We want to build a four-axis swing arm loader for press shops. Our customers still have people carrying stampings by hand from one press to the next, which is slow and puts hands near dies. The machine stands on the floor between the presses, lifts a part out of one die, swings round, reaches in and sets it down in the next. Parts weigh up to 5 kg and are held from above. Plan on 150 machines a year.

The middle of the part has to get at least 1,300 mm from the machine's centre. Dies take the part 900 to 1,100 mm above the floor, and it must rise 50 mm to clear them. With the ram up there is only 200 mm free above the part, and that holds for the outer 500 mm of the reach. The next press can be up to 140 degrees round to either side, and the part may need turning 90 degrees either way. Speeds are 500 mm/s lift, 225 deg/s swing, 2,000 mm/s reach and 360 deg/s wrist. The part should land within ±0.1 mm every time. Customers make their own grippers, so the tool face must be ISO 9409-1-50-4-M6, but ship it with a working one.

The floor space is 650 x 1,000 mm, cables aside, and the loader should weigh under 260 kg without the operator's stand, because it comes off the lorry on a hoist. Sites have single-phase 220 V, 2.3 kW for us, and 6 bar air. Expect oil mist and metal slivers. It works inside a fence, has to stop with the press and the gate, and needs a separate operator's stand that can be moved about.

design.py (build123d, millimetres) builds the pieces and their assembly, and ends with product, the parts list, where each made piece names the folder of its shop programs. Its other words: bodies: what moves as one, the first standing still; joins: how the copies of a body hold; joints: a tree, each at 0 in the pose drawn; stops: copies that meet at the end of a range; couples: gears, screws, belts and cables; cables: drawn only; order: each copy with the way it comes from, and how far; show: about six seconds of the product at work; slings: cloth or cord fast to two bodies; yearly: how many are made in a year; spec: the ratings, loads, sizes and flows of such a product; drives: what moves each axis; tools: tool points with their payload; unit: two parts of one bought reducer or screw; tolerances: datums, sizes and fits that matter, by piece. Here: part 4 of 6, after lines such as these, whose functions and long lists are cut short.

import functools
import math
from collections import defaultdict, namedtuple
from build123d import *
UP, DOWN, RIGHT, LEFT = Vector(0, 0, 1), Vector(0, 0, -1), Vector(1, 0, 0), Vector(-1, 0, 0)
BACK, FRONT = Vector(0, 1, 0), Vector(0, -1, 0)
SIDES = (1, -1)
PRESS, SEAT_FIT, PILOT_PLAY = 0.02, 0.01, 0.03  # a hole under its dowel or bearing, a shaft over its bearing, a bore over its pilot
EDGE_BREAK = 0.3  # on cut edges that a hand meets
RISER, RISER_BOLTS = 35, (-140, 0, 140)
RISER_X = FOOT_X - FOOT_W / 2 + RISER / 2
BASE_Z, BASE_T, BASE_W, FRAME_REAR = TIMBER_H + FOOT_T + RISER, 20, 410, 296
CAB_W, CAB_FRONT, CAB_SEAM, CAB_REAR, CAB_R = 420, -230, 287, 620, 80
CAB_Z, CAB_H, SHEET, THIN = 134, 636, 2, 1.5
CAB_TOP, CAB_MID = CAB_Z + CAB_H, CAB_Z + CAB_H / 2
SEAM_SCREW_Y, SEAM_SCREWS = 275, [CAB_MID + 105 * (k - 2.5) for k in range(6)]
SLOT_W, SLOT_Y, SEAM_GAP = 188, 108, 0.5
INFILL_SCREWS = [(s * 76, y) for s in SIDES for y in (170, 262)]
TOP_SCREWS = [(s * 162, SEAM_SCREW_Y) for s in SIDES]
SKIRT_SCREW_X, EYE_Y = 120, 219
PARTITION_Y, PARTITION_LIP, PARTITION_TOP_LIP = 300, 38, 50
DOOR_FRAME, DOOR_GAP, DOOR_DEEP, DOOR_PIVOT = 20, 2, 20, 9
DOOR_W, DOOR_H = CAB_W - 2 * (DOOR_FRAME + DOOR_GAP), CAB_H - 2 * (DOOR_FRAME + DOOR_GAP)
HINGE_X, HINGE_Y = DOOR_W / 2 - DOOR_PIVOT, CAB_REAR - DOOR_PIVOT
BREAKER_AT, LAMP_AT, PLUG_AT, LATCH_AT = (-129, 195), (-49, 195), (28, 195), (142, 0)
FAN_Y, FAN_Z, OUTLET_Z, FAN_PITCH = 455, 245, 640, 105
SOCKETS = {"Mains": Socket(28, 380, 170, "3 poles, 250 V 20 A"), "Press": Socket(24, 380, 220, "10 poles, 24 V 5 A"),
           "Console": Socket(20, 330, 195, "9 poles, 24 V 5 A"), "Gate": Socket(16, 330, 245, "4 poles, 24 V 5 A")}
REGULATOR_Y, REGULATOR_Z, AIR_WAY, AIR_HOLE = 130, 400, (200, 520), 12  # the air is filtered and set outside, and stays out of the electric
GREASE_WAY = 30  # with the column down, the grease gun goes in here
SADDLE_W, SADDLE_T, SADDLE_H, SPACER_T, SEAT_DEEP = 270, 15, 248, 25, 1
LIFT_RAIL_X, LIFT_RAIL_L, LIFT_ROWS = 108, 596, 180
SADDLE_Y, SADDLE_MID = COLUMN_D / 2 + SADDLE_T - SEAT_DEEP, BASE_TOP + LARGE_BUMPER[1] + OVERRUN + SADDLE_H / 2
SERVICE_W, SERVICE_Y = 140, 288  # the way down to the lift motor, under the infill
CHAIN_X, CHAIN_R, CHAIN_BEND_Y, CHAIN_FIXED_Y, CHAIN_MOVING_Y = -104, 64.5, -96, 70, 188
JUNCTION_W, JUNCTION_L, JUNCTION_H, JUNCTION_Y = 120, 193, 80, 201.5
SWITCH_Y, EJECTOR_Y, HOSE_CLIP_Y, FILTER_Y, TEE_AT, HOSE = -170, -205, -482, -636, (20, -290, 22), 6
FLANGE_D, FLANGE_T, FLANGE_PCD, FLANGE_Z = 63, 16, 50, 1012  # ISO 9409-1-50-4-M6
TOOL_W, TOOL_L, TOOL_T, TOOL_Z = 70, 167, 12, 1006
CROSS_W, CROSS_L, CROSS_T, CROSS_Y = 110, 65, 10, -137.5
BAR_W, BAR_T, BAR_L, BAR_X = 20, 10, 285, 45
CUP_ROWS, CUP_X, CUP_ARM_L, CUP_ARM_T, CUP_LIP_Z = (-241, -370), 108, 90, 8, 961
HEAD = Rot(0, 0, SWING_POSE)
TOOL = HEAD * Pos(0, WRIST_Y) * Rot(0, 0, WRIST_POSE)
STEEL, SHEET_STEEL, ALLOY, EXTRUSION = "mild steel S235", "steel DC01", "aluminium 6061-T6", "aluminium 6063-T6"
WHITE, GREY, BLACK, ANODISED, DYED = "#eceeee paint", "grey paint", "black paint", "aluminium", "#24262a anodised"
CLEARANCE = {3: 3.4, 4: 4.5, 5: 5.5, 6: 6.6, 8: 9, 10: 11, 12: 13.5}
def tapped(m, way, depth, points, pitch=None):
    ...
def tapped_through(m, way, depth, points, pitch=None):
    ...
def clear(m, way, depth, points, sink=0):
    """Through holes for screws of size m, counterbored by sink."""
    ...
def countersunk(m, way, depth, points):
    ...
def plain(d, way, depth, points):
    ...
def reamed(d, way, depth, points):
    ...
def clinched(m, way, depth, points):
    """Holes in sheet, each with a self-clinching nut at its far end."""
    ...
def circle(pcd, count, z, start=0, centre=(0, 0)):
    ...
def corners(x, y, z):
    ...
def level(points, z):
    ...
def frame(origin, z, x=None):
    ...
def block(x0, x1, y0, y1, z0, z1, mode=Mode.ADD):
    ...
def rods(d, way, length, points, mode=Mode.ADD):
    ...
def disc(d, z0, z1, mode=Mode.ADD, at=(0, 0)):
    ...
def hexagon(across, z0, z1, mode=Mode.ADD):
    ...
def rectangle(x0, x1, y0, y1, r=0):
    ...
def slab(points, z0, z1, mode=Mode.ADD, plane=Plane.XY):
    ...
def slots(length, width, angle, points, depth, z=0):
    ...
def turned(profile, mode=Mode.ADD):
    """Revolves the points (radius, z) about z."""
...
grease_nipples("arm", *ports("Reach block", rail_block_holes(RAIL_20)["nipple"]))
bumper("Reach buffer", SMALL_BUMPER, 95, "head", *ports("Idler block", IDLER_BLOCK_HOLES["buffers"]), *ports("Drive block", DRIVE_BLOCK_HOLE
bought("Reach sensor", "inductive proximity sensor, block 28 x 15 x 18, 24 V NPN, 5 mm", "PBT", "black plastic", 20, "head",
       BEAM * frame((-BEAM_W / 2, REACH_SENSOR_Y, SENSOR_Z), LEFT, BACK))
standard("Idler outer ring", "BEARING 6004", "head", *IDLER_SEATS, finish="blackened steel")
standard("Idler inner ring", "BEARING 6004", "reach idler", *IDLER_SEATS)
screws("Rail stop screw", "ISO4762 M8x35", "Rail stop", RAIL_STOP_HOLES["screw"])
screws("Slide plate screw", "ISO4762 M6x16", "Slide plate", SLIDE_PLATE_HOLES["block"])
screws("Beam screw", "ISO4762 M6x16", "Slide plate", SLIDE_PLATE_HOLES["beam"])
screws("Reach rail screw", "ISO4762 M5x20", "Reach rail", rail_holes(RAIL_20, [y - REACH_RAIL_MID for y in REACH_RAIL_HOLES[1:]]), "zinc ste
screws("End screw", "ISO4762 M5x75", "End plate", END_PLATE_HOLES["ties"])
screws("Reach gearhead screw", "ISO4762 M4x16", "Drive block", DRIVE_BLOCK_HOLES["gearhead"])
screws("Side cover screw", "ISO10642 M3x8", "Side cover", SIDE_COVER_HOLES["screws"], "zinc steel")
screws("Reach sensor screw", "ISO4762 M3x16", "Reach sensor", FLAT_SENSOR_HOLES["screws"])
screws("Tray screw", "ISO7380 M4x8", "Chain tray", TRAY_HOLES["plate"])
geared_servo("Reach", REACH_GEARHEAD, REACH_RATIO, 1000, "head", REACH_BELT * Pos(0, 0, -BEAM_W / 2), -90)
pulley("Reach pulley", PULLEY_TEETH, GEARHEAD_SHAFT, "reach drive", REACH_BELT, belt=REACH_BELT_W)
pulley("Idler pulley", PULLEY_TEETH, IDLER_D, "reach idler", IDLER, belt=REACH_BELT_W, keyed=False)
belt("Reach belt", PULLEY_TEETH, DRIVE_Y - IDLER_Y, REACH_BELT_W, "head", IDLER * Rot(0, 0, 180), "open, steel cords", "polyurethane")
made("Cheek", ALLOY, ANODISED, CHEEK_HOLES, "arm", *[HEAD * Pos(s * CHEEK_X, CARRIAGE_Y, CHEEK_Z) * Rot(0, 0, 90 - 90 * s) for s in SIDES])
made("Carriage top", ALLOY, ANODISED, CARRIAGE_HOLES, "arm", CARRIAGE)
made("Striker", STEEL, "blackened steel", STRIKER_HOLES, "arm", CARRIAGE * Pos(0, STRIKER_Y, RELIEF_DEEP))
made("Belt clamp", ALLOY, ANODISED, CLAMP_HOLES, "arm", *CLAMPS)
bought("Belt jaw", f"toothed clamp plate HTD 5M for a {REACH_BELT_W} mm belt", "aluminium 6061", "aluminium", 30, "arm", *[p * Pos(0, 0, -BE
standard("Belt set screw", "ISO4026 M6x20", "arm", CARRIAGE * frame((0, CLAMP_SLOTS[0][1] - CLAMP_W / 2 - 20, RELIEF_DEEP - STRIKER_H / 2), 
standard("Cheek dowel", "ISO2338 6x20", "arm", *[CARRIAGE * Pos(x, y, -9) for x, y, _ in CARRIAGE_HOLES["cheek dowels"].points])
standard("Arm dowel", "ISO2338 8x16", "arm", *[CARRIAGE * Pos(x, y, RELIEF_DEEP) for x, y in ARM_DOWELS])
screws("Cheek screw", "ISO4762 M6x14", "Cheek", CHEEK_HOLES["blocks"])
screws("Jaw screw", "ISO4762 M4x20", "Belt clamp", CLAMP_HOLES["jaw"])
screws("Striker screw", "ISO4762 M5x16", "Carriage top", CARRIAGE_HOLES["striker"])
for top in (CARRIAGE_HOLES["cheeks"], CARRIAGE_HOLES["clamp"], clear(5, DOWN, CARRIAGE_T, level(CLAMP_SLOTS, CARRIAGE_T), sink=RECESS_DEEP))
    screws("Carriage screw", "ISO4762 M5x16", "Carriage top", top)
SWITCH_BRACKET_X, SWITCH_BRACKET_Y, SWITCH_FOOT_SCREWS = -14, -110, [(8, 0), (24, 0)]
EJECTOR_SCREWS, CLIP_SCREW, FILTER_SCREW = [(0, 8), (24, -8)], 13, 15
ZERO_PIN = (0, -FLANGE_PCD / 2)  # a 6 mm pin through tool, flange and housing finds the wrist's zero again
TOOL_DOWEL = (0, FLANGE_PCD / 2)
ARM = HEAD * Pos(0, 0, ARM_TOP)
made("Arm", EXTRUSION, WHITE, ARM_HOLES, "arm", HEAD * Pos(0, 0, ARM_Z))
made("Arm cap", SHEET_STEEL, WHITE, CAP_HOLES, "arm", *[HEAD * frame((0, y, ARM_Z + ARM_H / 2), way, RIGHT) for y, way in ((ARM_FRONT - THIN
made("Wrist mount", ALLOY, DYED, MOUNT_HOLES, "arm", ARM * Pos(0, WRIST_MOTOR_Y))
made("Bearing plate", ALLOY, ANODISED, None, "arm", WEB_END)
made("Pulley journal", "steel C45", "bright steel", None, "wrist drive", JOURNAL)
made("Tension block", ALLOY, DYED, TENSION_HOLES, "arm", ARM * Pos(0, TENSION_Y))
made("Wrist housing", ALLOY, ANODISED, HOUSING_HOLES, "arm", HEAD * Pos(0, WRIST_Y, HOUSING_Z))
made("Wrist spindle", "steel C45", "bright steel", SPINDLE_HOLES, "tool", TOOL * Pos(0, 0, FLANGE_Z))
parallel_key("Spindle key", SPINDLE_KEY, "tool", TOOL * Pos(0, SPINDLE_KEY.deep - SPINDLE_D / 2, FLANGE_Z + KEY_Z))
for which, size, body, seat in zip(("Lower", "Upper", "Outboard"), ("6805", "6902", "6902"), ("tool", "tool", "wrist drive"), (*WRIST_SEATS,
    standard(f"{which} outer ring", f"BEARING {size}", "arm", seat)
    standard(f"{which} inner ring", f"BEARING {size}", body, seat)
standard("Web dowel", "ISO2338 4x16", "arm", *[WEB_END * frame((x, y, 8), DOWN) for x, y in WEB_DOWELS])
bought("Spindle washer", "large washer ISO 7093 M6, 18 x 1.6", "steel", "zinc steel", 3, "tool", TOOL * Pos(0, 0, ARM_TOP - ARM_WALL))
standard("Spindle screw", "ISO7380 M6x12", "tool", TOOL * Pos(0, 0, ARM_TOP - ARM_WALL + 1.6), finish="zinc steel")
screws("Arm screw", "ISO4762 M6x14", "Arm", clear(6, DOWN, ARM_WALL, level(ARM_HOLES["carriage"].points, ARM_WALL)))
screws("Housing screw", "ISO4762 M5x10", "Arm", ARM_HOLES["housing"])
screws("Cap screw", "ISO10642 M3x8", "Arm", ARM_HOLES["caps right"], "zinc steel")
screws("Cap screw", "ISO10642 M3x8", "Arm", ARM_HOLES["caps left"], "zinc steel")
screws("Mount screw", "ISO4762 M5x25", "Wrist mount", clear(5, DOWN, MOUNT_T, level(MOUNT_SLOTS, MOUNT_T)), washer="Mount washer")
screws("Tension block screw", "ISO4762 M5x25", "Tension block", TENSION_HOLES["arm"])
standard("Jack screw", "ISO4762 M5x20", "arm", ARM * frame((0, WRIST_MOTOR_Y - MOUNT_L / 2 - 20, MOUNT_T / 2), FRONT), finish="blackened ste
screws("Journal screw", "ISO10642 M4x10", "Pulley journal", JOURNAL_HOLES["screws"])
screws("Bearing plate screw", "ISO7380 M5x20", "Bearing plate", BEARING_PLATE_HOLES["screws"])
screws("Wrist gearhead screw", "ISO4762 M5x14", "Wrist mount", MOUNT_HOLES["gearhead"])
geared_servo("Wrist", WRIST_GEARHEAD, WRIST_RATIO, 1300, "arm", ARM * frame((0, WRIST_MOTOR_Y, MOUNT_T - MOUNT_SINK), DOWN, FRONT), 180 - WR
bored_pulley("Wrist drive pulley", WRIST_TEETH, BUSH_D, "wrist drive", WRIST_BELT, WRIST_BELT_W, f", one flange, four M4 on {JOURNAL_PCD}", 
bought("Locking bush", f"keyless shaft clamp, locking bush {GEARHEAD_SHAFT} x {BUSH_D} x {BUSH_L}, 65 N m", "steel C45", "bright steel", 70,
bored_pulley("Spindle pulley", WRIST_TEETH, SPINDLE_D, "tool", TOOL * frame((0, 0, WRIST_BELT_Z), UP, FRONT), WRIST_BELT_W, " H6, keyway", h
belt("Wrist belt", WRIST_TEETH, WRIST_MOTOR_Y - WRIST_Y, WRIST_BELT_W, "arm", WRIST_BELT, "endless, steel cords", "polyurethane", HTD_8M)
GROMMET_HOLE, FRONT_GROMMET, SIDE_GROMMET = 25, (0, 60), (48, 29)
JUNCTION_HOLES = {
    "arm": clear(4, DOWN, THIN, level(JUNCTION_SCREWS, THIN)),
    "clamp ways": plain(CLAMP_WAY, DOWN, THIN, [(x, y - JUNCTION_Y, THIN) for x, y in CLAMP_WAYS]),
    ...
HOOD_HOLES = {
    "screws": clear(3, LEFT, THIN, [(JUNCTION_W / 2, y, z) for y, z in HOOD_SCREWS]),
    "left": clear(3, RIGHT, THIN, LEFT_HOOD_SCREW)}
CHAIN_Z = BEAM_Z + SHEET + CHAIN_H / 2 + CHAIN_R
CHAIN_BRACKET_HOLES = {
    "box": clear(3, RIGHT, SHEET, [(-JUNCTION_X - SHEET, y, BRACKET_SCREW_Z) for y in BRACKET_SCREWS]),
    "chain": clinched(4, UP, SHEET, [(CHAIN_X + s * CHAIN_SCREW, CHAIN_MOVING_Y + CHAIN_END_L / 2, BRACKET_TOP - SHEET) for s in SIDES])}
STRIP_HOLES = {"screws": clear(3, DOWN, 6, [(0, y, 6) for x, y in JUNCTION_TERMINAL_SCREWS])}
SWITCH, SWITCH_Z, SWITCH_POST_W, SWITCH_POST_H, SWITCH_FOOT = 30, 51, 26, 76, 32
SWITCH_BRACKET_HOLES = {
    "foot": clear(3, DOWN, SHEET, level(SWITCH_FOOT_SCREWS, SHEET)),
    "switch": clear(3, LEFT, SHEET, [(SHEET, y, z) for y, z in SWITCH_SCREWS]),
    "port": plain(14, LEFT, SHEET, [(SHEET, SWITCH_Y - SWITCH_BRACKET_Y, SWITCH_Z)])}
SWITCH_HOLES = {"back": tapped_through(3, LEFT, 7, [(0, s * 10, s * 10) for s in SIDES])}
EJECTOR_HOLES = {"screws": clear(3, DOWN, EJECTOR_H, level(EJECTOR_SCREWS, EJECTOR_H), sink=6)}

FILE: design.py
def make_hose_holder(d, length, screw):
    """A round body that lies along y, with a lug for one screw."""
    with BuildPart() as holder:
        rods(d, BACK, length, [(0, -length / 2, d / 2 + 0.5)])
        chamfer(holder.edges().filter_by(GeomType.CIRCLE), d / 12)
        block(-2, screw + 5, -5, 5, 0, 2)
        rods(HOSE + 0.2, BACK, length, [(0, -length / 2, d / 2 + 0.5)], Mode.SUBTRACT)
        disc(CLEARANCE[3], 0, 2, Mode.SUBTRACT, (screw, 0))
    return holder.part


JUNCTION = ARM * Pos(0, JUNCTION_Y)
OUTER_CHAIN = HEAD * frame((CHAIN_X, CHAIN_BEND_Y, CHAIN_Z), RIGHT, BACK)
OUTER_RUNS = (CHAIN_R, CHAIN_FIXED_Y - CHAIN_BEND_Y, CHAIN_MOVING_Y - CHAIN_BEND_Y)
VACUUM_SWITCH, EJECTOR = "digital vacuum switch 24 V, -100 to 0 kPa", "vacuum ejector, nozzle 1.5, with check valve, silencer and two 24 V 2 W solenoid valves, suction (open at rest) and blow-off"
made("Junction box", SHEET_STEEL, WHITE, JUNCTION_HOLES, "arm", JUNCTION)
made("Junction hood", SHEET_STEEL, WHITE, None, "arm", JUNCTION)
made("Chain bracket", SHEET_STEEL, WHITE, CHAIN_BRACKET_HOLES, "arm", ARM)
made("Switch bracket", SHEET_STEEL, WHITE, None, "arm", ARM * Pos(SWITCH_BRACKET_X, SWITCH_BRACKET_Y))
bought("Junction grommet", f"rubber grommet for a {GROMMET_HOLE} mm hole, {THIN} mm panel", "rubber", "black rubber", 2, "arm",
       JUNCTION * frame(JUNCTION_HOLES["cables"].points[0], BACK), JUNCTION * frame(JUNCTION_HOLES["harness"].points[0], RIGHT))
bought("Terminal strip", "terminal strip, 6 ways, 300 V 10 A", "PA6", "grey plastic", 25, "arm", JUNCTION * Pos(JUNCTION_HOLES["terminals"].points[0][0], 0, THIN))
bought("Vacuum switch", VACUUM_SWITCH, "PBT", "#d8d2c0 plastic", 40, "arm", ARM * Pos(SWITCH_BRACKET_X, SWITCH_Y, SWITCH_Z), holes=SWITCH_HOLES)
bought("Switch display", VACUUM_SWITCH, "PC", "#1f9a55 plastic", 1, "arm", ARM * Pos(SWITCH_BRACKET_X, SWITCH_Y, SWITCH_Z))
for part, finish, grams in (("", DYED, 55), (" inlet", "black plastic", 20), (" valve", "white plastic", 70), (" silencer", "aluminium", 25)):
    bought(f"Ejector{part}", EJECTOR, "aluminium", finish, grams, "arm", ARM * Pos(0, EJECTOR_Y))
bought("Hose clip", "nylon P-clip 6 mm", "PA6", "black plastic", 1, "arm", ARM * Pos(0, HOSE_CLIP_Y))
bought("Vacuum filter", "in-line vacuum filter for 6 mm tube, with holder", "PC", "black plastic", 12, "arm", ARM * Pos(0, FILTER_Y))
TEE = ARM * Pos(TEE_AT) * Rot(-8, 0, 0)
bought("Hose tee", "push-in branch fitting for 6 mm tube", "PBT", "black plastic", 6, "arm", TEE)
screws("Junction screw", "ISO7380 M4x12", "Junction box", JUNCTION_HOLES["arm"], "zinc steel")
screws("Strip screw", "ISO7380 M3x10", "Terminal strip", STRIP_HOLES["screws"], "zinc steel")
screws("Hood screw", "ISO7380 M3x6", "Junction hood", HOOD_HOLES["screws"], "zinc steel")
screws("Hood screw", "ISO7380 M3x6", "Junction hood", HOOD_HOLES["left"], "zinc steel")
screws("Chain bracket screw", "ISO7380 M3x8", "Chain bracket", CHAIN_BRACKET_HOLES["box"], "zinc steel")
screws("Switch screw", "ISO7380 M3x8", "Switch bracket", SWITCH_BRACKET_HOLES["switch"], "zinc steel")
screws("Ejector screw", "ISO4762 M3x25", "Ejector", EJECTOR_HOLES["screws"])
screws("Fitting screw", "ISO7380 M3x12", "Switch bracket", SWITCH_BRACKET_HOLES["foot"])
screws("Fitting screw", "ISO7380 M3x12", "Hose clip", clear(3, DOWN, 2, [(CLIP_SCREW, 0, 2)]))
screws("Fitting screw", "ISO7380 M3x12", "Vacuum filter", clear(3, DOWN, 2, [(FILTER_SCREW, 0, 2)]))
drag_chain("Reach chain", *OUTER_RUNS, ("head", "arm"), OUTER_CHAIN)

# ======================================================================== Tool

CROSS_SCREWS, BAR_SCREWS, MANIFOLD_SCREWS = corners(20, 18, 0), (-18, 18), [(s * 21, 0) for s in SIDES]
TOOL_RECESS, TOOL_FLOOR = FLANGE_D + PILOT_PLAY, FLANGE_Z - TOOL_Z
TOOL_OUTLINE = [(-TOOL_W / 2, -TOOL_L, 2), (TOOL_W / 2, -TOOL_L, 2), (TOOL_W / 2, TOOL_W / 2, TOOL_W / 2 - 0.5), (-TOOL_W / 2, TOOL_W / 2, TOOL_W / 2 - 0.5)]
TOOL_HOLES = {
    "flange": clear(6, UP, TOOL_FLOOR, circle(FLANGE_PCD, 4, 0, 45)),
    "dowel": reamed(6.05, UP, TOOL_FLOOR, [(*TOOL_DOWEL, 0)]),
    "zero": clear(6, UP, TOOL_FLOOR, [(*ZERO_PIN, 0)]),
    "cross plate": tapped(5, UP, 7.5, [(x, CROSS_Y + y, 0) for x, y, _ in CROSS_SCREWS])}


def make_tool_plate():
    with BuildPart() as plate:
        slab(TOOL_OUTLINE, 0, TOOL_T)
        disc(TOOL_RECESS, TOOL_FLOOR, TOOL_T, Mode.SUBTRACT)
        lead_in(plate, TOOL_RECESS, TOOL_T)
        drill(TOOL_HOLES)
    return plate.part


CROSS_HOLES = {
    "tool plate": clear(5, UP, CROSS_T, CROSS_SCREWS),
    "bars": clear(6, DOWN, CROSS_T, [(s * BAR_X, y, CROSS_T) for s in SIDES for y in BAR_SCREWS]),
    "manifold": tapped_through(4, UP, CROSS_T, level(MANIFOLD_SCREWS, 0))}


def make_cross_plate():
    with BuildPart() as plate:
        block(-CROSS_W / 2, CROSS_W / 2, -CROSS_L / 2, CROSS_L / 2, 0, CROSS_T)
        drill(CROSS_HOLES)
    return plate.part

BAR_REAR, BAR_Z = CROSS_Y + CROSS_L / 2, TOOL_Z - CROSS_T - BAR_T
BAR_HOLES = {"screws": tapped_through(6, DOWN, BAR_T, [(0, y, BAR_T) for y in [CROSS_Y + y for y in BAR_SCREWS] + list(CUP_ROWS)])}


def make_cup_bar():
    with BuildPart() as bar:
        block(-BAR_W / 2, BAR_W / 2, BAR_REAR - BAR_L, BAR_REAR, 0, BAR_T)
        drill(BAR_HOLES)
    return bar.part


CUP_ARM_END, CUP_SLOT = 12, (48, 6.6, -48)
CUP_ARM_OUTLINE = rectangle(CUP_ARM_END - CUP_ARM_L, CUP_ARM_END, -BAR_W / 2, BAR_W / 2, 2)
CUP_ARM_HOLES = {"stem": clear(8, DOWN, CUP_ARM_T, [(0, 0, CUP_ARM_T)])}


def make_cup_arm():
    length, width, middle = CUP_SLOT
    with BuildPart() as arm:
        slab(CUP_ARM_OUTLINE, 0, CUP_ARM_T)
        slots(length, width, 0, [(middle, 0)], CUP_ARM_T)
        drill(CUP_ARM_HOLES)
    return arm.part


HOLDER_H, BARB_Z, BARB_ROOT, BARB_L = 13, -7, 9, 17
CUP_H = BAR_Z + BAR_T - HOLDER_H - CUP_LIP_Z


def make_cup_holder():
    """Its shoulder lies on z = 0, and the hose barb points along -x."""
    with BuildPart() as holder:
        hexagon(14, -HOLDER_H, 0)
        disc(8, 0, 21)
        lead_in(holder, 8, 21)
        disc(8, -HOLDER_H - 5, -HOLDER_H)
        rods(7, LEFT, BARB_ROOT, [(0, 0, BARB_Z)])
        rods(4.2, LEFT, BARB_L, [(0, 0, BARB_Z)])  # the 6 x 4 tube is pushed over this
        with Locations(frame((4 - BARB_L, 0, BARB_Z), LEFT)):
            Cone(2.4, 2.1, 3, align=(Align.CENTER, Align.CENTER, Align.MIN))
        rods(3, LEFT, BARB_L, [(0, 0, BARB_Z)], Mode.SUBTRACT)
        disc(3, -HOLDER_H - 5, BARB_Z + 1.5, Mode.SUBTRACT)
    return holder.part


def make_cup():
    skin = [(9, 0), (9.5, -8), (20, -10), (36, -17), (40, -CUP_H)]
    with BuildPart() as cup:
        turned([(4, 0), *skin, (39, -CUP_H), (34.5, -19), (19, -13), (4, -11)])
    return cup.part


STRAP_ROWS, STRAP_W, STRAP_T = (-290, -312), 3.6, 1.2


def make_cable_tie():
    """Round a bar and the hose that lies on it, with its head underneath."""
    def loop(by):
        half = [(BAR_W / 2 + by, -by), (BAR_W / 2 + by, BAR_T + by / 2), (2 + by / 3, BAR_T + HOSE + by)]
        return half + [(-x, z) for x, z in half[::-1]]

    with BuildPart() as tie:
        slab(loop(STRAP_T), -STRAP_W / 2, STRAP_W / 2, plane=Plane.XZ)
        block(BAR_W / 2 - 5, BAR_W / 2 + STRAP_T, -3, 3, -4.6, 0)
        slab(loop(0), -STRAP_W, STRAP_W, Mode.SUBTRACT, Plane.XZ)
    return tie.part


MANIFOLD_H, MANIFOLD_Z, MANIFOLD_PORTS = 16, -10, (-12, -4, 4, 12)
MANIFOLD_HOLES = {"screws": clear(4, UP, MANIFOLD_H, level(MANIFOLD_SCREWS, -MANIFOLD_H))}


def make_manifold():
    with BuildPart() as manifold:
        block(-26, 26, -10, 10, -MANIFOLD_H, 0)
        rods(6, BACK, 9, [(x, -10, MANIFOLD_Z) for x in MANIFOLD_PORTS], Mode.SUBTRACT)
        rods(6, FRONT, 9, [(0, 10, MANIFOLD_Z)], Mode.SUBTRACT)
        rods(4, RIGHT, 30, [(-15, 0, MANIFOLD_Z)], Mode.SUBTRACT)
        drill(MANIFOLD_HOLES)
    return manifold.part


CUPS = [TOOL * Pos(s * CUP_X, y, BAR_Z + BAR_T) * Rot(0, 0, 90 - 90 * s) for s in SIDES for y in CUP_ROWS]
MANIFOLD, CUP = TOOL * Pos(0, CROSS_Y, BAR_Z + BAR_T), "flat suction cup 80 mm, NBR, on an M8 holder with a side barb"
made("Tool plate", ALLOY, ANODISED, TOOL_HOLES, "tool", TOOL * Pos(0, 0, TOOL_Z))
made("Cross plate", ALLOY, ANODISED, CROSS_HOLES, "tool", MANIFOLD)
made("Cup bar", ALLOY, ANODISED, BAR_HOLES, "tool", *[TOOL * Pos(s * BAR_X, 0, BAR_Z) for s in SIDES])
made("Cup arm", ALLOY, ANODISED, None, "tool", *CUPS)
HOLDERS = [TOOL * Pos(s * CUP_X, y, BAR_Z + BAR_T) * Rot(0, 0, turn) for s in SIDES for y, turn in zip(CUP_ROWS, (90, -90))]
bought("Cup holder", CUP, "brass", "nickel", 24, "tool", *HOLDERS, threads=[thread(True, 8, 1.25, 0, 21)])
bought("Cup", CUP, "rubber NBR", "black rubber", 20, "tool", *[p * Pos(0, 0, -HOLDER_H) for p in CUPS])
bought("Manifold", "push-in manifold for 6 mm tube, one to four", "PBT", "black plastic", 22, "tool", MANIFOLD)
bought("Cable tie", f"cable tie {STRAP_W} x 140, nylon, 180 N", "PA6", "black plastic", 0.7, "tool", *[bar * Pos(0, y) for bar in AT["Cup bar"] for y in STRAP_ROWS], flexible=True)
standard("Cup nut", "ISO4032 M8", "tool", *[p * Pos(0, 0, CUP_ARM_T) for p in CUPS], finish="nickel")
standard("Tool dowel", "ISO2338 6x12", "tool", TOOL * Pos(*TOOL_DOWEL, FLANGE_Z - 5))
screws("Flange screw", "ISO7380 M6x14", "Tool plate", TOOL_HOLES["flange"])
screws("Cross plate screw", "ISO4762 M5x16", "Cross plate", CROSS_HOLES["tool plate"])
screws("Bar screw", "ISO4762 M6x20", "Cross plate", CROSS_HOLES["bars"])
screws("Cup arm screw", "ISO4762 M6x18", "Cup arm", clear(6, DOWN, CUP_ARM_T, [(BAR_X - CUP_X, 0, CUP_ARM_T)]))
screws("Manifold screw", "ISO7380 M4x25", "Manifold", MANIFOLD_HOLES["screws"])

# ======================================================================== Cabinet

SHELL_TOP_Z, CAB_X, BEND = CAB_TOP - SHEET, CAB_W / 2, 2 * SHEET
TOP_SEAM, FLOOR_SEAM = Plane.XY.offset(SHELL_TOP_Z), Plane.XY.offset(CAB_Z + SHEET)
LIP_SEAMS = [Plane.XY.offset(z) for z in (CAB_TOP - DOOR_FRAME, CAB_Z + DOOR_FRAME)]
REGULATOR_SCREWS = [(s * 22, 32) for s in SIDES]
SHELL_HOLES = {
    "regulator": clinched(4, LEFT, SHEET, [(CAB_X, REGULATOR_Y + y, REGULATOR_Z + z) for y, z in REGULATOR_SCREWS]),
    "air": plain(AIR_HOLE, LEFT, SHEET, [(CAB_X, *AIR_WAY)]),
    "grease": plain(GREASE_WAY, LEFT, SHEET, [(CAB_X, SADDLE_Y + SPACER_T / 2, SADDLE_MID - INLET_DOWN)]),
    "right": clear(4, LEFT, SHEET, [(CAB_X, SEAM_SCREW_Y, z) for z in SEAM_SCREWS]),
    "left": clear(4, RIGHT, SHEET, [(-CAB_X, SEAM_SCREW_Y, z) for z in SEAM_SCREWS]),
    "skirt": clear(4, BACK, SHEET, [(s * SKIRT_SCREW_X, CAB_FRONT, BASE_Z + BASE_T / 2) for s in SIDES])}


def cabinet_plan(inset, rear=CAB_SEAM):
    x, y, r = CAB_X - inset, CAB_FRONT + inset, CAB_R - inset
    return [(-x, y, r), (x, y, r), (x, rear), (-x, rear)]


def make_shell(edge=EDGE_BREAK):
    with BuildPart() as shell:
        slab(cabinet_plan(0), CAB_Z, SHELL_TOP_Z)
        slab(cabinet_plan(SHEET), CAB_Z, SHELL_TOP_Z, Mode.SUBTRACT)
        drill(SHELL_HOLES)
        break_edges(shell, SHEET, edge, TOP_SEAM)
    return shell.part


SHELL_TOP_HOLES = {
    "frame": clear(4, DOWN, SHEET, level(TOP_SCREWS, SHEET)),
    "lifting eyes": plain(15, DOWN, SHEET, [(s * LIFT_RAIL_X, EYE_Y, SHEET) for s in SIDES]),
    "bellows": clinched(4, DOWN, SHEET, level(BELLOWS_SCREWS, SHEET))}


def make_shell_top(edge=EDGE_BREAK):
    with BuildPart() as top:
        slab(cabinet_plan(0), 0, SHEET)
        slab(rectangle(-SLOT_W / 2, SLOT_W / 2, -SLOT_Y, CAB_REAR, 3), 0, SHEET, Mode.SUBTRACT)
        drill(SHELL_TOP_HOLES)
        break_edges(top, SHEET, edge, Plane.XY)
    return top.part


INFILL_HOLES = {"screws": clear(4, DOWN, SHEET, level(INFILL_SCREWS, SHEET))}


def make_infill():
    with BuildPart() as infill:
        block(SEAM_GAP - SLOT_W / 2, SLOT_W / 2 - SEAM_GAP, SLOT_Y, CAB_SEAM, 0, SHEET)
        drill(INFILL_HOLES)
    return infill.part


PANEL_W, PANEL_H, PANEL_X, PANEL_STANDOFF, PANEL_SCREWS = 320, 560, -20, 14, corners(95, 271, 0)
PANEL = frame((PANEL_X, PARTITION_Y - SHEET + PANEL_STANDOFF + SHEET, CAB_MID), BACK, LEFT)
PARTITION_X, WAY_X, WAY_Z = CAB_X - SHEET, 172, (620, RIB_WINDOW_Z)
PARTITION_HOLES = {
    "right": clinched(4, LEFT, SHEET, [(PARTITION_X, SEAM_SCREW_Y, z) for z in SEAM_SCREWS]),
    "left": clinched(4, RIGHT, SHEET, [(-PARTITION_X, SEAM_SCREW_Y, z) for z in SEAM_SCREWS]),
    "top": plain(6, DOWN, SHEET, [(x, y, SHELL_TOP_Z) for x, y in TOP_SCREWS + INFILL_SCREWS if y > TIE_REBATE_Y]),
    "base": clear(8, UP, SHEET, level(BOX_BOLTS, BASE_Z - SHEET)),
    "standoffs": plain(7.1, FRONT, SHEET, [(PANEL_X + u, PARTITION_Y, CAB_MID + v) for u, v, _ in PANEL_SCREWS]),
    "cables": plain(WAY_HOLE, FRONT, SHEET, [(WAY_X, PARTITION_Y, z) for z in WAY_Z])}


def make_partition(edge=EDGE_BREAK):
    x, low, high = PARTITION_X - BEND, BASE_Z - SHEET + BEND, SHELL_TOP_Z - BEND
    with BuildPart() as partition:
        block(-x, x, PARTITION_Y - SHEET, PARTITION_Y, low, high)
        for s in SIDES:
            flange((s * x, PARTITION_Y, (low + high) / 2), RIGHT * s, FRONT, high - low - BEND, PARTITION_LIP, SHEET)
        flange((0, PARTITION_Y, high), UP, FRONT, 2 * x - 2 * BEND, PARTITION_TOP_LIP, SHEET)
        flange((0, PARTITION_Y, low), DOWN, FRONT, 2 * (RISER_X - RISER / 2 - 8), PARTITION_LIP, SHEET)
        block(-SERVICE_W / 2, SERVICE_W / 2, 0, SERVICE_Y, high, CAB_TOP, Mode.SUBTRACT)
        drill(PARTITION_HOLES)
        if edge:  # the lower lip's front edge lies open under the base plate
            chamfer(partition.edges().filter_by(Axis.X).group_by(Axis.Z)[0].sort_by(Axis.Y)[0], edge)
    return partition.part


PANEL_THREAD, PANEL_PLAY, PANEL_NUT_H = 22, 0.4, 5
BOX_FRONT, PANEL_HOLE, FAN_HOLE = CAB_SEAM + SEAM_GAP, PANEL_THREAD + PANEL_PLAY, 114
FAN_SCREWS = corners(FAN_PITCH / 2, FAN_PITCH / 2, 0)
FAN_SIDE_HOLES = {
    "air": plain(FAN_HOLE, RIGHT, SHEET, [(-CAB_X, FAN_Y, FAN_Z)]),
    "screws": clear(4, RIGHT, SHEET, [(-CAB_X, FAN_Y + y, FAN_Z + z) for y, z, _ in FAN_SCREWS])}

SOCKET_SIDE_HOLES = {
    "air": plain(FAN_HOLE, LEFT, SHEET, [(CAB_X, FAN_Y, OUTLET_Z)]),
    "screws": clinched(4, LEFT, SHEET, [(CAB_X, FAN_Y + y, OUTLET_Z + z) for y, z, _ in FAN_SCREWS]),
    **{name: plain(socket.d + PANEL_PLAY, LEFT, SHEET, [(CAB_X, socket.y, socket.z)]) for name, socket in SOCKETS.items()}}


def box_side(s, holes, edge):
    with BuildPart() as side:
        block(s * CAB_X, s * PARTITION_X, BOX_FRONT, CAB_REAR - BEND, CAB_Z + SHEET, SHELL_TOP_Z)
        flange((s * CAB_X, CAB_REAR - BEND, CAB_MID), BACK, LEFT * s, CAB_H - 2 * DOOR_FRAME, DOOR_FRAME, SHEET)
        drill(holes)
        break_edges(side, SHEET, edge, TOP_SEAM, FLOOR_SEAM, *LIP_SEAMS)
    return side.part


def make_fan_side(edge=EDGE_BREAK):
    return box_side(-1, FAN_SIDE_HOLES, edge)


def make_socket_side(edge=EDGE_BREAK):
    return box_side(1, SOCKET_SIDE_HOLES, edge)


def make_box_lid(edge=EDGE_BREAK):
    """The box's top, and turned over, its floor."""
    with BuildPart() as lid:
        block(-CAB_X, CAB_X, BOX_FRONT, CAB_REAR - BEND, SHELL_TOP_Z, CAB_TOP)
        flange((0, CAB_REAR - BEND, CAB_TOP), BACK, DOWN, CAB_W, DOOR_FRAME, SHEET)
        break_edges(lid, SHEET, edge, TOP_SEAM)
    return lid.part


HINGE_D, LUG_T, WASHER_T, KEEPER_T, KEEPER_W, KEEPER_H = 6, 10, 1.6, 3, 42, 80
LATCH_PLAY, RAMP_EDGE, RAMP_ANGLE = 0.5, 1, 15  # the tongue rides up the keeper's ramp, and draws the door in from 2.5 ajar
LUG_Z = DOOR_H / 2 + WASHER_T
LUG_OUTLINE = [(-9, -13, 3), (PARTITION_X - HINGE_X, -13), (PARTITION_X - HINGE_X, DOOR_PIVOT - SHEET, 3), (-9, DOOR_PIVOT - SHEET)]
LUG_HOLES = {"pivot": tapped_through(5, UP, LUG_T, [(0, 0, 0)])}


def make_hinge_lug():
    with BuildPart() as lug:
        slab(LUG_OUTLINE, 0, LUG_T)
        drill(LUG_HOLES)
    return lug.part


def make_pivot_screw():
    with BuildPart() as screw:
        turned([(0, -9.5), (2, -9.5), (2.5, -9), (2.5, 0), (HINGE_D / 2, 0), (HINGE_D / 2, 10), (5, 10), (5, 14.5), (0, 14.5)])
        hexagon(3, 12.1, 14.5, Mode.SUBTRACT)
    return screw.part


def make_keeper():
    with BuildPart() as keeper:
        slab([(0, -KEEPER_H / 2), (KEEPER_W, -KEEPER_H / 2, 5), (KEEPER_W, KEEPER_H / 2, 5), (0, KEEPER_H / 2)], 0, KEEPER_T)
        ramp = (KEEPER_T - RAMP_EDGE) / math.tan(math.radians(RAMP_ANGLE))
        slab([(KEEPER_W, RAMP_EDGE), (KEEPER_W, KEEPER_T), (KEEPER_W - ramp, KEEPER_T)], -KEEPER_H, KEEPER_H, Mode.SUBTRACT, Plane.XZ)
    return keeper.part


def make_grille():
    """A filter grille with louvres; it lies on z = 0."""
    a = 62.5
    with BuildPart() as grille:
        slab(rectangle(-a, a, -a, a, 4), 0, 9)
        chamfer(grille.faces().sort_by(Axis.Z)[-1].edges(), 2)
        with GridLocations(49, 9.5, 2, 10):
            Box(45, 5.5, 20, mode=Mode.SUBTRACT)
        drill(GRILLE_HOLES)
    return grille.part


GRILLE_HOLES = {"screws": clear(4, DOWN, 9, level(FAN_SCREWS, 9), sink=5)}
FAN_HOLES = {"screws": plain(4.3, UP, 25, FAN_SCREWS)}


def make_fan():
    with BuildPart() as fan:
        slab(rectangle(-60, 60, -60, 60, 6), 0, 25)
        disc(FAN_HOLE + 2, 0, 25, Mode.SUBTRACT)
        disc(44, 1, 25)
        block(-59, 59, -2, 2, 22, 25)
        block(-2, 2, -59, 59, 22, 25)
        with Locations(*[Rot(0, 0, 360 * k / 7) * Pos(37, 0, 11) * Rot(40, 0, 0) for k in range(7)]):
            Box(36, 22, 1.5)
        drill(FAN_HOLES)
    return fan.part


def make_panel_fitting(head, behind, d=PANEL_THREAD):
    """A round fitting with a thread of that diameter. head: its outline (radius, z) outside the panel; behind: how far it reaches inside."""
    with BuildPart() as fitting:
        turned([(0, -behind), (d / 2 - 1.5, -behind), (d / 2 - 1.5, -11), (d / 2, -11), (d / 2, 0), *head, (0, head[-1][1])])
    return fitting.part


LAMP_HEAD = [(14.5, 0), (14.5, 8), (14, 8), (14, 17, 3)]
BLANK_HEAD = [(14, 0), (14, 2, 1.5)]
STOP_HEAD = [(15, 0), (15, 10), (9, 12), (9, 17)]


def make_panel_nut(d=PANEL_THREAD):
    return make_nut(d, d + 5, PANEL_NUT_H)


def make_socket(d):
    return make_panel_fitting([(d / 2 + 4, 0), (d / 2 + 4, 3), (d / 2, 3), (d / 2, 13)], 20, d)


def make_cable_plug(d):
    r = d / 2
    with BuildPart() as plug:
        turned([(r, 0), (r + 3, 0), (r + 3, 14), (r + 1, 15), (r + 1, 32), (r - 3, 42), (0, 42), (0, 10), (r, 10)])
    return plug.part


def panel_fitting(name, sold_as, material, finish, grams, body, sheet, place, d=PANEL_THREAD):
    bought(name, sold_as, material, finish, grams, body, place, threads=[thread(True, d, 1.5, 0, -11)])
    bought(f"{name} nut", f"panel nut M{d} x 1.5", "PA6", "black plastic", 3, body, place * Pos(0, 0, -sheet - PANEL_NUT_H), threads=[thread(False, d, 1.5, 0, PANEL_NUT_H)])


REGULATOR_AXIS, REGULATOR_PORT = 28, 38
REGULATOR_HOLES = {"bracket": clear(4, DOWN, SHEET, level(REGULATOR_SCREWS, SHEET))}


def make_air_regulator():
    """Its bracket lies on z = 0, the knob points along y, and the air flows along x."""
    axis = (0, 0, REGULATOR_AXIS)
    with BuildPart() as regulator:
        block(-20, 20, -18, 18, REGULATOR_AXIS - 20, REGULATOR_AXIS + 20)
        block(-30, 30, 18, 40, 0, SHEET)  # bracket
        block(-20, 20, 18, 18 + SHEET, 0, REGULATOR_AXIS + 20)
        rods(28, BACK, 58, [axis])  # knob
        rods(36, FRONT, 78, [axis])  # bowl
        rods(10, FRONT, 92, [axis])  # drain
        rods(14, RIGHT, 2 * REGULATOR_PORT, [(-REGULATOR_PORT, 0, REGULATOR_AXIS)])  # push-in fittings
        disc(36, REGULATOR_AXIS + 20, REGULATOR_AXIS + 38)  # gauge
        drill(REGULATOR_HOLES)
    return regulator.part


def make_grease_plug():
    """Six fingers, whose barbs snap behind the sheet."""
    r = GREASE_WAY / 2 - 0.05
    with BuildPart() as plug:
        turned([(0, 0), (r - 1.35, 0), (r - 1.35, -10), (r - 0.5, -10), (r + 0.55, -SHEET - 1), (r, -SHEET), (r, 0), (r + 2.5, 0), (r + 2.5, 1.5, 1), (0, 1.5)])
        with PolarLocations(r, 6):
            with Locations((0, 0, -5.5)):
                Box(8, 2.6, 9, mode=Mode.SUBTRACT)
    return plug.part


HINGE = Pos(HINGE_X, HINGE_Y, CAB_MID)
REGULATOR = frame((CAB_X, REGULATOR_Y, REGULATOR_Z), RIGHT, BACK)
GRILLES = [frame((s * CAB_X, FAN_Y, z), RIGHT * s, BACK) for s, z in ((-1, FAN_Z), (1, OUTLET_Z))]
made("Shell", SHEET_STEEL, WHITE, SHELL_HOLES, "base", Pos())
made("Shell top", SHEET_STEEL, WHITE, SHELL_TOP_HOLES, "base", Pos(0, 0, SHELL_TOP_Z))
made("Infill", SHEET_STEEL, WHITE, None, "base", Pos(0, 0, SHELL_TOP_Z))
made("Partition", SHEET_STEEL, WHITE, PARTITION_HOLES, "base", Pos())
made("Fan side", SHEET_STEEL, WHITE, None, "base", Pos())
made("Socket side", SHEET_STEEL, WHITE, SOCKET_SIDE_HOLES, "base", Pos())
made("Box lid", SHEET_STEEL, WHITE, None, "base", Pos(), Pos(0, 0, 2 * CAB_MID) * Rot(0, 180, 0))
made("Hinge lug", STEEL, WHITE, LUG_HOLES, "base", HINGE * Pos(0, 0, -LUG_Z - LUG_T), HINGE * Pos(0, 0, LUG_Z))
made("Keeper", STEEL, WHITE, None, "base", frame((-PARTITION_X, CAB_REAR - DOOR_DEEP, CAB_MID), FRONT, RIGHT))
bought("Pivot screw", "shoulder screw 6 x 10, M5, ISO 7379, 12.9", "alloy steel", "blackened steel", 6, "base", *[HINGE * frame(DOWN * s * LUG_Z, UP * s) for s in SIDES], threads=[thread(True, 5, 0.8, 0, -9.5)])
standard("Hinge washer", "NYLON M6", "base", HINGE * Pos(0, 0, -LUG_Z))
standard("Backplate standoff", f"STANDOFF M5x{PANEL_STANDOFF}", "base", *[PANEL * Pos(u, v, -SHEET - PANEL_STANDOFF) for u, v, _ in PANEL_SCREWS])
bought("Partition grommet", f"rubber grommet for a {WAY_HOLE} mm hole, {SHEET} mm panel", "rubber", "black rubber", 6, "base", *[frame(p, FRONT) for p in PARTITION_HOLES["cables"].points])
bought("Grille", "fan filter grille 125 x 125 with mat", "ABS", "black plastic", 60, "base", *GRILLES)
bought("Fan", "axial fan 120 x 120 x 25, 24 V 4 W, 135 m3/h", "PBT", "black plastic", 160, "base", frame((-PARTITION_X, FAN_Y, FAN_Z), RIGHT, BACK))
standard("Fan nut", "ISO10511 M4", "base", *[AT["Fan"][0] * Pos(p) for p in level(FAN_SCREWS, 25)], finish="zinc steel")
for name, socket in SOCKETS.items():
    place = frame((CAB_X, socket.y, socket.z), RIGHT)
    panel_fitting(f"{name} socket", f"keyed circular panel socket {socket.d} mm, {socket.rating}", "zinc", "nickel", round(socket.d ** 2 / 14), "base", SHEET, place, socket.d)
    PIECES[f"{name} socket"]["threads"].append(thread(True, socket.d, 1.5, 3, 13))
    bought(f"{name} plug", f"keyed circular cable plug {socket.d} mm with cord grip, {socket.rating}", "zinc", "black plastic", round(socket.d ** 2 / 11), "base", place * Pos(0, 0, 3), threads=[thread(False, socket.d, 1.5, 0, 10)])
bought("Air regulator", "filter regulator G1/4 with gauge, bracket and push-in fittings for 8 and 6 mm tube, 0.5 to 8 bar", "aluminium", "grey paint", 320, "base", REGULATOR)
bought("Air grommet", f"rubber grommet for a {AIR_HOLE} mm hole, {SHEET} mm panel", "rubber", "black rubber", 1, "base", frame(SHELL_HOLES["air"].points[0], LEFT))
bought("Grease plug", f"snap-in hole plug for a {GREASE_WAY} mm hole, flat head, panel 0.8 to 3.2", "PA6", "white plastic", 3, "base", *ports("Shell", SHELL_HOLES["grease"]))
screws("Regulator screw", "ISO7380 M4x8", "Air regulator", REGULATOR_HOLES["bracket"], "zinc steel")
screws("Seam screw", "ISO7380 M4x8", "Shell", SHELL_HOLES["right"], "zinc steel")
screws("Seam screw", "ISO7380 M4x8", "Shell", SHELL_HOLES["left"], "zinc steel")
screws("Skirt screw", "ISO7380 M4x10", "Shell", SHELL_HOLES["skirt"], WHITE)
screws("Top screw", "ISO7380 M4x12", "Shell top", SHELL_TOP_HOLES["frame"], "zinc steel")

screws("Top screw", "ISO7380 M4x12", "Infill", INFILL_HOLES["screws"], "zinc steel")
screws("Box bolt", "ISO4762 M8x16", "Partition", PARTITION_HOLES["base"])
screws("Fan screw", "ISO4762 M4x40", "Grille-1", GRILLE_HOLES["screws"])
screws("Grille screw", "ISO4762 M4x10", "Grille-2", GRILLE_HOLES["screws"])

# ======================================================================== Door: x and y on its face, seen from outside

DOOR = frame((0, CAB_REAR, CAB_MID), BACK, LEFT)
BREAKER_W, BREAKER_NOSE, BREAKER_DEEP, DIN_W = 36, 45, 44, 35  # DIN 43880 module on a 35 mm rail
BREAKER_SCREWS, LATCH_W, LATCH_H, LATCH_DEEP, LATCH_AXIS = corners(31.5, 8.5, 0), 27, 82, 16, 14
DOOR_HOLES = {
    "fittings": plain(PANEL_HOLE, DOWN, THIN, level((LAMP_AT, PLUG_AT), 0)),
    "breaker": clear(4, DOWN, THIN, [(BREAKER_AT[0] + x, BREAKER_AT[1] + y, 0) for x, y, _ in BREAKER_SCREWS]),
    "top pivot": plain(HINGE_D + 0.3, FRONT, THIN, [(-HINGE_X, DOOR_H / 2, -DOOR_PIVOT)]),
    "bottom pivot": plain(HINGE_D + 0.3, BACK, THIN, [(-HINGE_X, -DOOR_H / 2, -DOOR_PIVOT)])}


def tray(width, length, height):
    """A sheet whose outer face lies on z = 0, with four flanges turned down, which meet at the corners."""
    x, y = width / 2 - 2 * THIN, length / 2 - 2 * THIN
    block(-x, x, -y, y, -THIN, 0)
    for s in SIDES:
        flange((s * x, 0, 0), RIGHT * s, DOWN, 2 * y - 1, height, THIN)
        flange((0, s * y, 0), BACK * s, DOWN, 2 * x - 1, height, THIN)
        block(s * width / 2, s * (width / 2 - THIN), -length / 2, length / 2, -height, -3 * THIN)
        block(THIN + 0.3 - width / 2, width / 2 - THIN - 0.3, s * length / 2, s * (length / 2 - THIN), -height, -3 * THIN)


def window(at, width, height):
    slab(rectangle(at[0] - width / 2, at[0] + width / 2, at[1] - height / 2, at[1] + height / 2, 0.5), -THIN, 0, Mode.SUBTRACT)


def make_door():
    with BuildPart() as door:
        tray(DOOR_W, DOOR_H, DOOR_DEEP)
        window(BREAKER_AT, BREAKER_W + 0.6, BREAKER_NOSE + 0.6)
        window(LATCH_AT, LATCH_W - 3.5, LATCH_H - 5.5)
        drill(DOOR_HOLES)
    return door.part


HAT_W, HAT_FEET = 48, 80
HAT_HOLES = {"feet": clinched(4, DOWN, SHEET, BREAKER_SCREWS)}


def make_breaker_bracket():
    x, back = HAT_W / 2 - BEND, -BREAKER_DEEP - SHEET
    with BuildPart() as hat:
        block(-x, x, -DIN_W / 2, DIN_W / 2, back, -BREAKER_DEEP)
        for s in SIDES:
            flange((s * x, 0, back), RIGHT * s, UP, DIN_W, -back - BEND, SHEET)
            flange((s * (HAT_W / 2 - SHEET), 0, -BEND), UP, RIGHT * s, DIN_W, (HAT_FEET - HAT_W) / 2 + SHEET, SHEET)
        drill(HAT_HOLES)
    return hat.part


def make_breaker():
    with BuildPart() as breaker:
        block(-BREAKER_W / 2, BREAKER_W / 2, -40, 40, -BREAKER_DEEP - 5, 0)
        block(-BREAKER_W / 2, BREAKER_W / 2, -BREAKER_NOSE / 2, BREAKER_NOSE / 2, 0, 8)
        block(-BREAKER_W, BREAKER_W, -DIN_W / 2 - 0.2, DIN_W / 2 + 0.2, -BREAKER_DEEP - 5, -BREAKER_DEEP, Mode.SUBTRACT)
        block(-0.3, 0.3, -BREAKER_NOSE, BREAKER_NOSE, 7, 8, Mode.SUBTRACT)  # seam between the poles
    return breaker.part


def make_breaker_toggle():
    with BuildPart() as toggle:
        for s in SIDES:
            block(s * 3.5, s * 14.5, -15, -2, 8, 13)
        block(-16, 16, -6, -1, 12, 17)
    return toggle.part


def make_lamp_label():
    with BuildPart() as label:
        slab([(-15, -15, 14), (15, -15, 14), (15, 26, 1), (-15, 26, 1)], 0, THIN)
        disc(PANEL_HOLE, 0, THIN, Mode.SUBTRACT)
    return label.part


def make_cable_mount():
    with BuildPart() as mount:
        block(-10, 10, -10, 10, -3, 0)
        block(-2, 2, -2, 2, -20, -3)
        rods(11, BACK, 4, [(0, -2, -25)])
        rods(8, BACK, 4, [(0, -2, -25)], Mode.SUBTRACT)
    return mount.part


LATCH_HOLES = {"back": tapped_through(4, UP, 10, [(0, y, -LATCH_DEEP) for y in (-26, -8)])}
STRAP_HOLES = {"screws": clear(4, UP, THIN, level(LATCH_HOLES["back"].points, -LATCH_DEEP - THIN))}
TONGUE_Z = -DOOR_DEEP - KEEPER_T - LATCH_PLAY


def make_latch():
    with BuildPart() as latch:
        slab(rectangle(-LATCH_W / 2, LATCH_W / 2, -LATCH_H / 2, LATCH_H / 2, 2), 0, 3)
        chamfer(latch.faces().sort_by(Axis.Z)[-1].edges(), 1)
        slab(rectangle(2 - LATCH_W / 2, LATCH_W / 2 - 2, 3 - LATCH_H / 2, LATCH_H / 2 - 3, 1), -LATCH_DEEP, 0)
        slots(54, 16, 90, [(0, 0)], 2, 1)
        slab(rectangle(-7, 7, -13, 26, 3), 1, 3.5)  # flush handle
        slab(rectangle(-7, 7, -26, -15, 3), 1, 4)  # push button
        disc(12.2, -LATCH_DEEP, -3, Mode.SUBTRACT, (0, LATCH_AXIS))
        drill(LATCH_HOLES)
    return latch.part


def make_latch_spindle():
    with BuildPart() as spindle:
        disc(12, TONGUE_Z, -3.2)
        block(-4, 4, -4, 4, TONGUE_Z - 2.8, TONGUE_Z)
        disc(5, TONGUE_Z - 3, TONGUE_Z + 8, Mode.SUBTRACT)
    return spindle.part


def make_latch_tongue():
    with BuildPart() as tongue:
        slab(rectangle(-9, 38, -9, 9, 6), TONGUE_Z - 3, TONGUE_Z)
        block(-4.05, 4.05, -4.05, 4.05, TONGUE_Z - 3, TONGUE_Z, Mode.SUBTRACT)
    return tongue.part


def make_latch_strap():
    with BuildPart() as strap:
        block(-LATCH_W / 2 - THIN, LATCH_W / 2 + THIN, -32, -2, -LATCH_DEEP - THIN, -THIN)
        block(-LATCH_W / 2, LATCH_W / 2, -32, -2, -LATCH_DEEP, 0, Mode.SUBTRACT)
        drill(STRAP_HOLES)
    return strap.part


BREAKER, LATCH = DOOR * Pos(*BREAKER_AT, -THIN), DOOR * Pos(LATCH_AT)
MAIN_BREAKER, FLUSH_LATCH = "miniature circuit breaker, 2 poles, C16, 230 V, main switch", "flush cabinet latch with keyed push button, quarter turn, with detent"
made("Door", SHEET_STEEL, WHITE, None, "door", DOOR)
made("Breaker bracket", "galvanised steel DX51D", "zinc steel", HAT_HOLES, "door", BREAKER)
bought("Breaker", MAIN_BREAKER, "PA6", "white plastic", 205, "door", BREAKER)
bought("Breaker toggle", MAIN_BREAKER, "PA6", "#1f5fb8 plastic", 3, "door", BREAKER)
bought("Cable mount", "self-adhesive stand-off mount with cable tie", "PA6", "white plastic", 2, "door", BREAKER * Pos(9, 51), BREAKER * Pos(-9, -55))
bought("Lamp label", "legend holder for a 22 mm lamp", "ABS", "black plastic", 2, "door", DOOR * Pos(LAMP_AT))
panel_fitting("Lamp", "signal lamp 22 mm, LED, 24 V 20 mA, green", "PC", "#19c56b plastic", 18, "door", 2 * THIN, DOOR * Pos(*LAMP_AT, THIN))
panel_fitting("Blanking plug", "blanking plug 22 mm", "PA6", "black plastic", 6, "door", THIN, DOOR * Pos(PLUG_AT))
bought("Latch", FLUSH_LATCH, "zinc", "chrome", 120, "door", LATCH, holes=LATCH_HOLES)
bought("Latch spindle", FLUSH_LATCH, "zinc", "zinc steel", 15, "latch", LATCH * Pos(0, LATCH_AXIS), threads=[thread(False, 5, 0.8, TONGUE_Z - 2.8, TONGUE_Z + 8)])
bought("Latch tongue", "cam tongue 38 for an 8 mm square", "steel", "zinc steel", 17, "latch", LATCH * Pos(0, LATCH_AXIS))
bought("Latch strap", "fixing strap for a flush latch", "steel", "zinc steel", 20, "door", LATCH)
standard("Tongue screw", "ISO7380 M5x10", "latch", LATCH * frame((0, LATCH_AXIS, TONGUE_Z - 3), DOWN), finish="zinc steel")
screws("Breaker screw", "ISO7380 M4x8", "Door", DOOR_HOLES["breaker"], "zinc steel")
screws("Strap screw", "ISO7380 M4x10", "Latch strap", STRAP_HOLES["screws"], "zinc steel")

# ======================================================================== Backplate: x and y on its face, seen from the door

Unit = namedtuple("Unit", "sold_as finish grams w h deep places")
DRIVE_X, TOP_ROW, MIDDLE_ROW, LOW_ROW = (125, 65, 5, -55), 180, -25, -205
UNITS = {
    "Large drive": Unit("AC servo drive 750 W, 220 V, 5.5 A, 17 A peak, safe torque off, dynamic brake, DC link terminals", "#30343a plastic", 1300, 50, 150, 170, [(x, TOP_ROW) for x in DRIVE_X[:2]]),
    "Small drive": Unit("AC servo drive 400 W, 220 V, 2.8 A, 10 A peak, safe torque off, dynamic brake, DC link terminals", "#30343a plastic", 900, 42, 150, 150, [(x, TOP_ROW) for x in DRIVE_X[2:]]),
    "Braking resistor": Unit("aluminium-housed braking resistor 50 ohm 200 W with thermal cut-out", "aluminium", 350, 40, 150, 20, [(-125, TOP_ROW)]),
    "Controller": Unit("four-axis motion controller 24 V 8 W, 24 inputs, 16 outputs, drive bus, RS-485", "black paint", 600, 64, 140, 60, [(111, MIDDLE_ROW)]),
    "Mains filter": Unit("mains filter 250 V 20 A", "nickel", 420, 55, 80, 45, [(122, LOW_ROW)])}
SUPPLY, SUPPLY_PLATE_T = Unit("switching power supply 24 V 4.5 A in a vented case 129 x 97 x 30, with terminal cover", "aluminium", 340, 97, 129, 30, [(-110, MIDDLE_ROW)]), 4
BOARD_W, BOARD_H, BOARD_T, BOARD_STANDOFF = 160, 90, 1.6, 12
BOARD_AT = Pos(9, MIDDLE_ROW) * Rot(0, 0, 90)
BOARD_SCREWS = corners(BOARD_W / 2 - 4, BOARD_H / 2 - 4, 0) + [(0, s * 30, 0) for s in SIDES]
DIN_L, DIN_X, DIN_H, DIN_SCREWS, CONTACTOR_X, TERMINALS_X, SAFETY_X = 230, -33, 7.5, [(-107, 0), (107, 0)], (42, -6), -56, -105
EARTH_STUD, POLE_PITCH, SOCKET_PITCH = (-20, -125), 3.5, 24
BOARD_PLUGS = {  # terminal blocks: place along the edge toward the supply (1) or the controller (-1), and poles
    "supply": (-64, 1, 2), "console": (-42, 1, 8), "press": (-10, 1, 8), "gate": (15, 1, 4), "head": (35, 1, 5), "brake": (51, 1, 2),
    "data": (-64, -1, 3), "contactors": (-45, -1, 6), "safety": (-10, -1, 12), "controller": (34, -1, 11), "fan": (63, -1, 3)}


def unit_holes(unit):
    return {"lugs": clear(4, DOWN, SHEET, [(0, s * (unit.h / 2 + 6), SHEET) for s in SIDES])}


def make_unit(unit):
    """A cased unit with a fixing lug at each end, vents in its sides and sockets in its front."""
    x, y = unit.w / 2, unit.h / 2
    with BuildPart() as case:
        slab(rectangle(-x, x, -y, y, 2), 0, unit.deep)
        slab(rectangle(2 - x, x - 2, -y - 11, y + 11, 2), 0, SHEET)
        if unit.deep > 100:
            for s in SIDES:
                with Locations((s * x, 0, unit.deep / 2)):
                    with GridLocations(0, 12, 1, 9):
                        Box(4, 5, unit.deep - 50, mode=Mode.SUBTRACT)
            with Locations((0, 0, unit.deep)):
                with GridLocations(0, SOCKET_PITCH, 1, 6):
                    Box(22, 20, 4)
        drill(unit_holes(unit))
    return case.part


SUPPLY_HOLES = {"base": tapped_through(3, UP, 2.5, corners(38.5, 52.5, 0))}
SUPPLY_PLATE_HOLES = {"supply": countersunk(3, UP, SUPPLY_PLATE_T, SUPPLY_HOLES["base"].points), "lugs": clear(4, DOWN, SUPPLY_PLATE_T, level(unit_holes(SUPPLY)["lugs"].points, SUPPLY_PLATE_T))}


def make_supply_plate():
    """The supply is screwed on from below; on this plate it comes out from the front."""
    with BuildPart() as plate:
        slab(rectangle(-SUPPLY.w / 2, SUPPLY.w / 2, -SUPPLY.h / 2 - 13, SUPPLY.h / 2 + 13, 4), 0, SUPPLY_PLATE_T)
        drill(SUPPLY_PLATE_HOLES)
    return plate.part


def make_power_supply():
    x, y = SUPPLY.w / 2, SUPPLY.h / 2
    with BuildPart() as supply:
        block(-x, x, -y, y, 0, SUPPLY.deep)
        block(-x, x, -y, 17 - y, SUPPLY.deep - 8, SUPPLY.deep, Mode.SUBTRACT)  # terminals
        with Locations((0, 8.5, SUPPLY.deep)):
            with GridLocations(12, 0, 7, 1):
                Box(4, 90, 2, mode=Mode.SUBTRACT)  # vents
        drill(SUPPLY_HOLES)
    return supply.part


BACKPLATE_HOLES = {
    "standoffs": clear(5, DOWN, SHEET, PANEL_SCREWS),
    "units": clinched(4, DOWN, SHEET, [(u + x, v + y, 0) for unit in (*UNITS.values(), SUPPLY) for u, v in unit.places for x, y, _ in unit_holes(unit)["lugs"].points]
                      + [(DIN_X + x, LOW_ROW, 0) for x, y in DIN_SCREWS]),
    "earth": plain(5, DOWN, SHEET, [(*EARTH_STUD, 0)]),
    "board": plain(4.2, DOWN, SHEET, [tuple(spot(BOARD_AT, p)) for p in BOARD_SCREWS])}


def make_backplate():
    with BuildPart() as plate:
        slab(rectangle(-PANEL_W / 2, PANEL_W / 2, -PANEL_H / 2, PANEL_H / 2, 5), -SHEET, 0)
        drill(BACKPLATE_HOLES)
    return plate.part


BOARD_HOLES = {"screws": plain(3.2, DOWN, BOARD_T, level(BOARD_SCREWS, BOARD_T))}


def make_interface_board():
    with BuildPart() as board:
        block(-BOARD_W / 2, BOARD_W / 2, -BOARD_H / 2, BOARD_H / 2, 0, BOARD_T)
        drill(BOARD_HOLES)
    return board.part


DIN_HOLES = {"screws": clear(4, DOWN, 1, level(DIN_SCREWS, 1))}


def make_din_rail():
    half = [(13.5, 0), (13.5, DIN_H - 1), (DIN_W / 2, DIN_H - 1), (DIN_W / 2, DIN_H), (12.5, DIN_H), (12.5, 1)]  # IEC 60715 TH 35-7.5
    with BuildPart() as rail:
        slab(half + [(-y, z) for y, z in half[::-1]], -DIN_L / 2, DIN_L / 2, plane=Plane.YZ)
        drill(DIN_HOLES)
    return rail.part
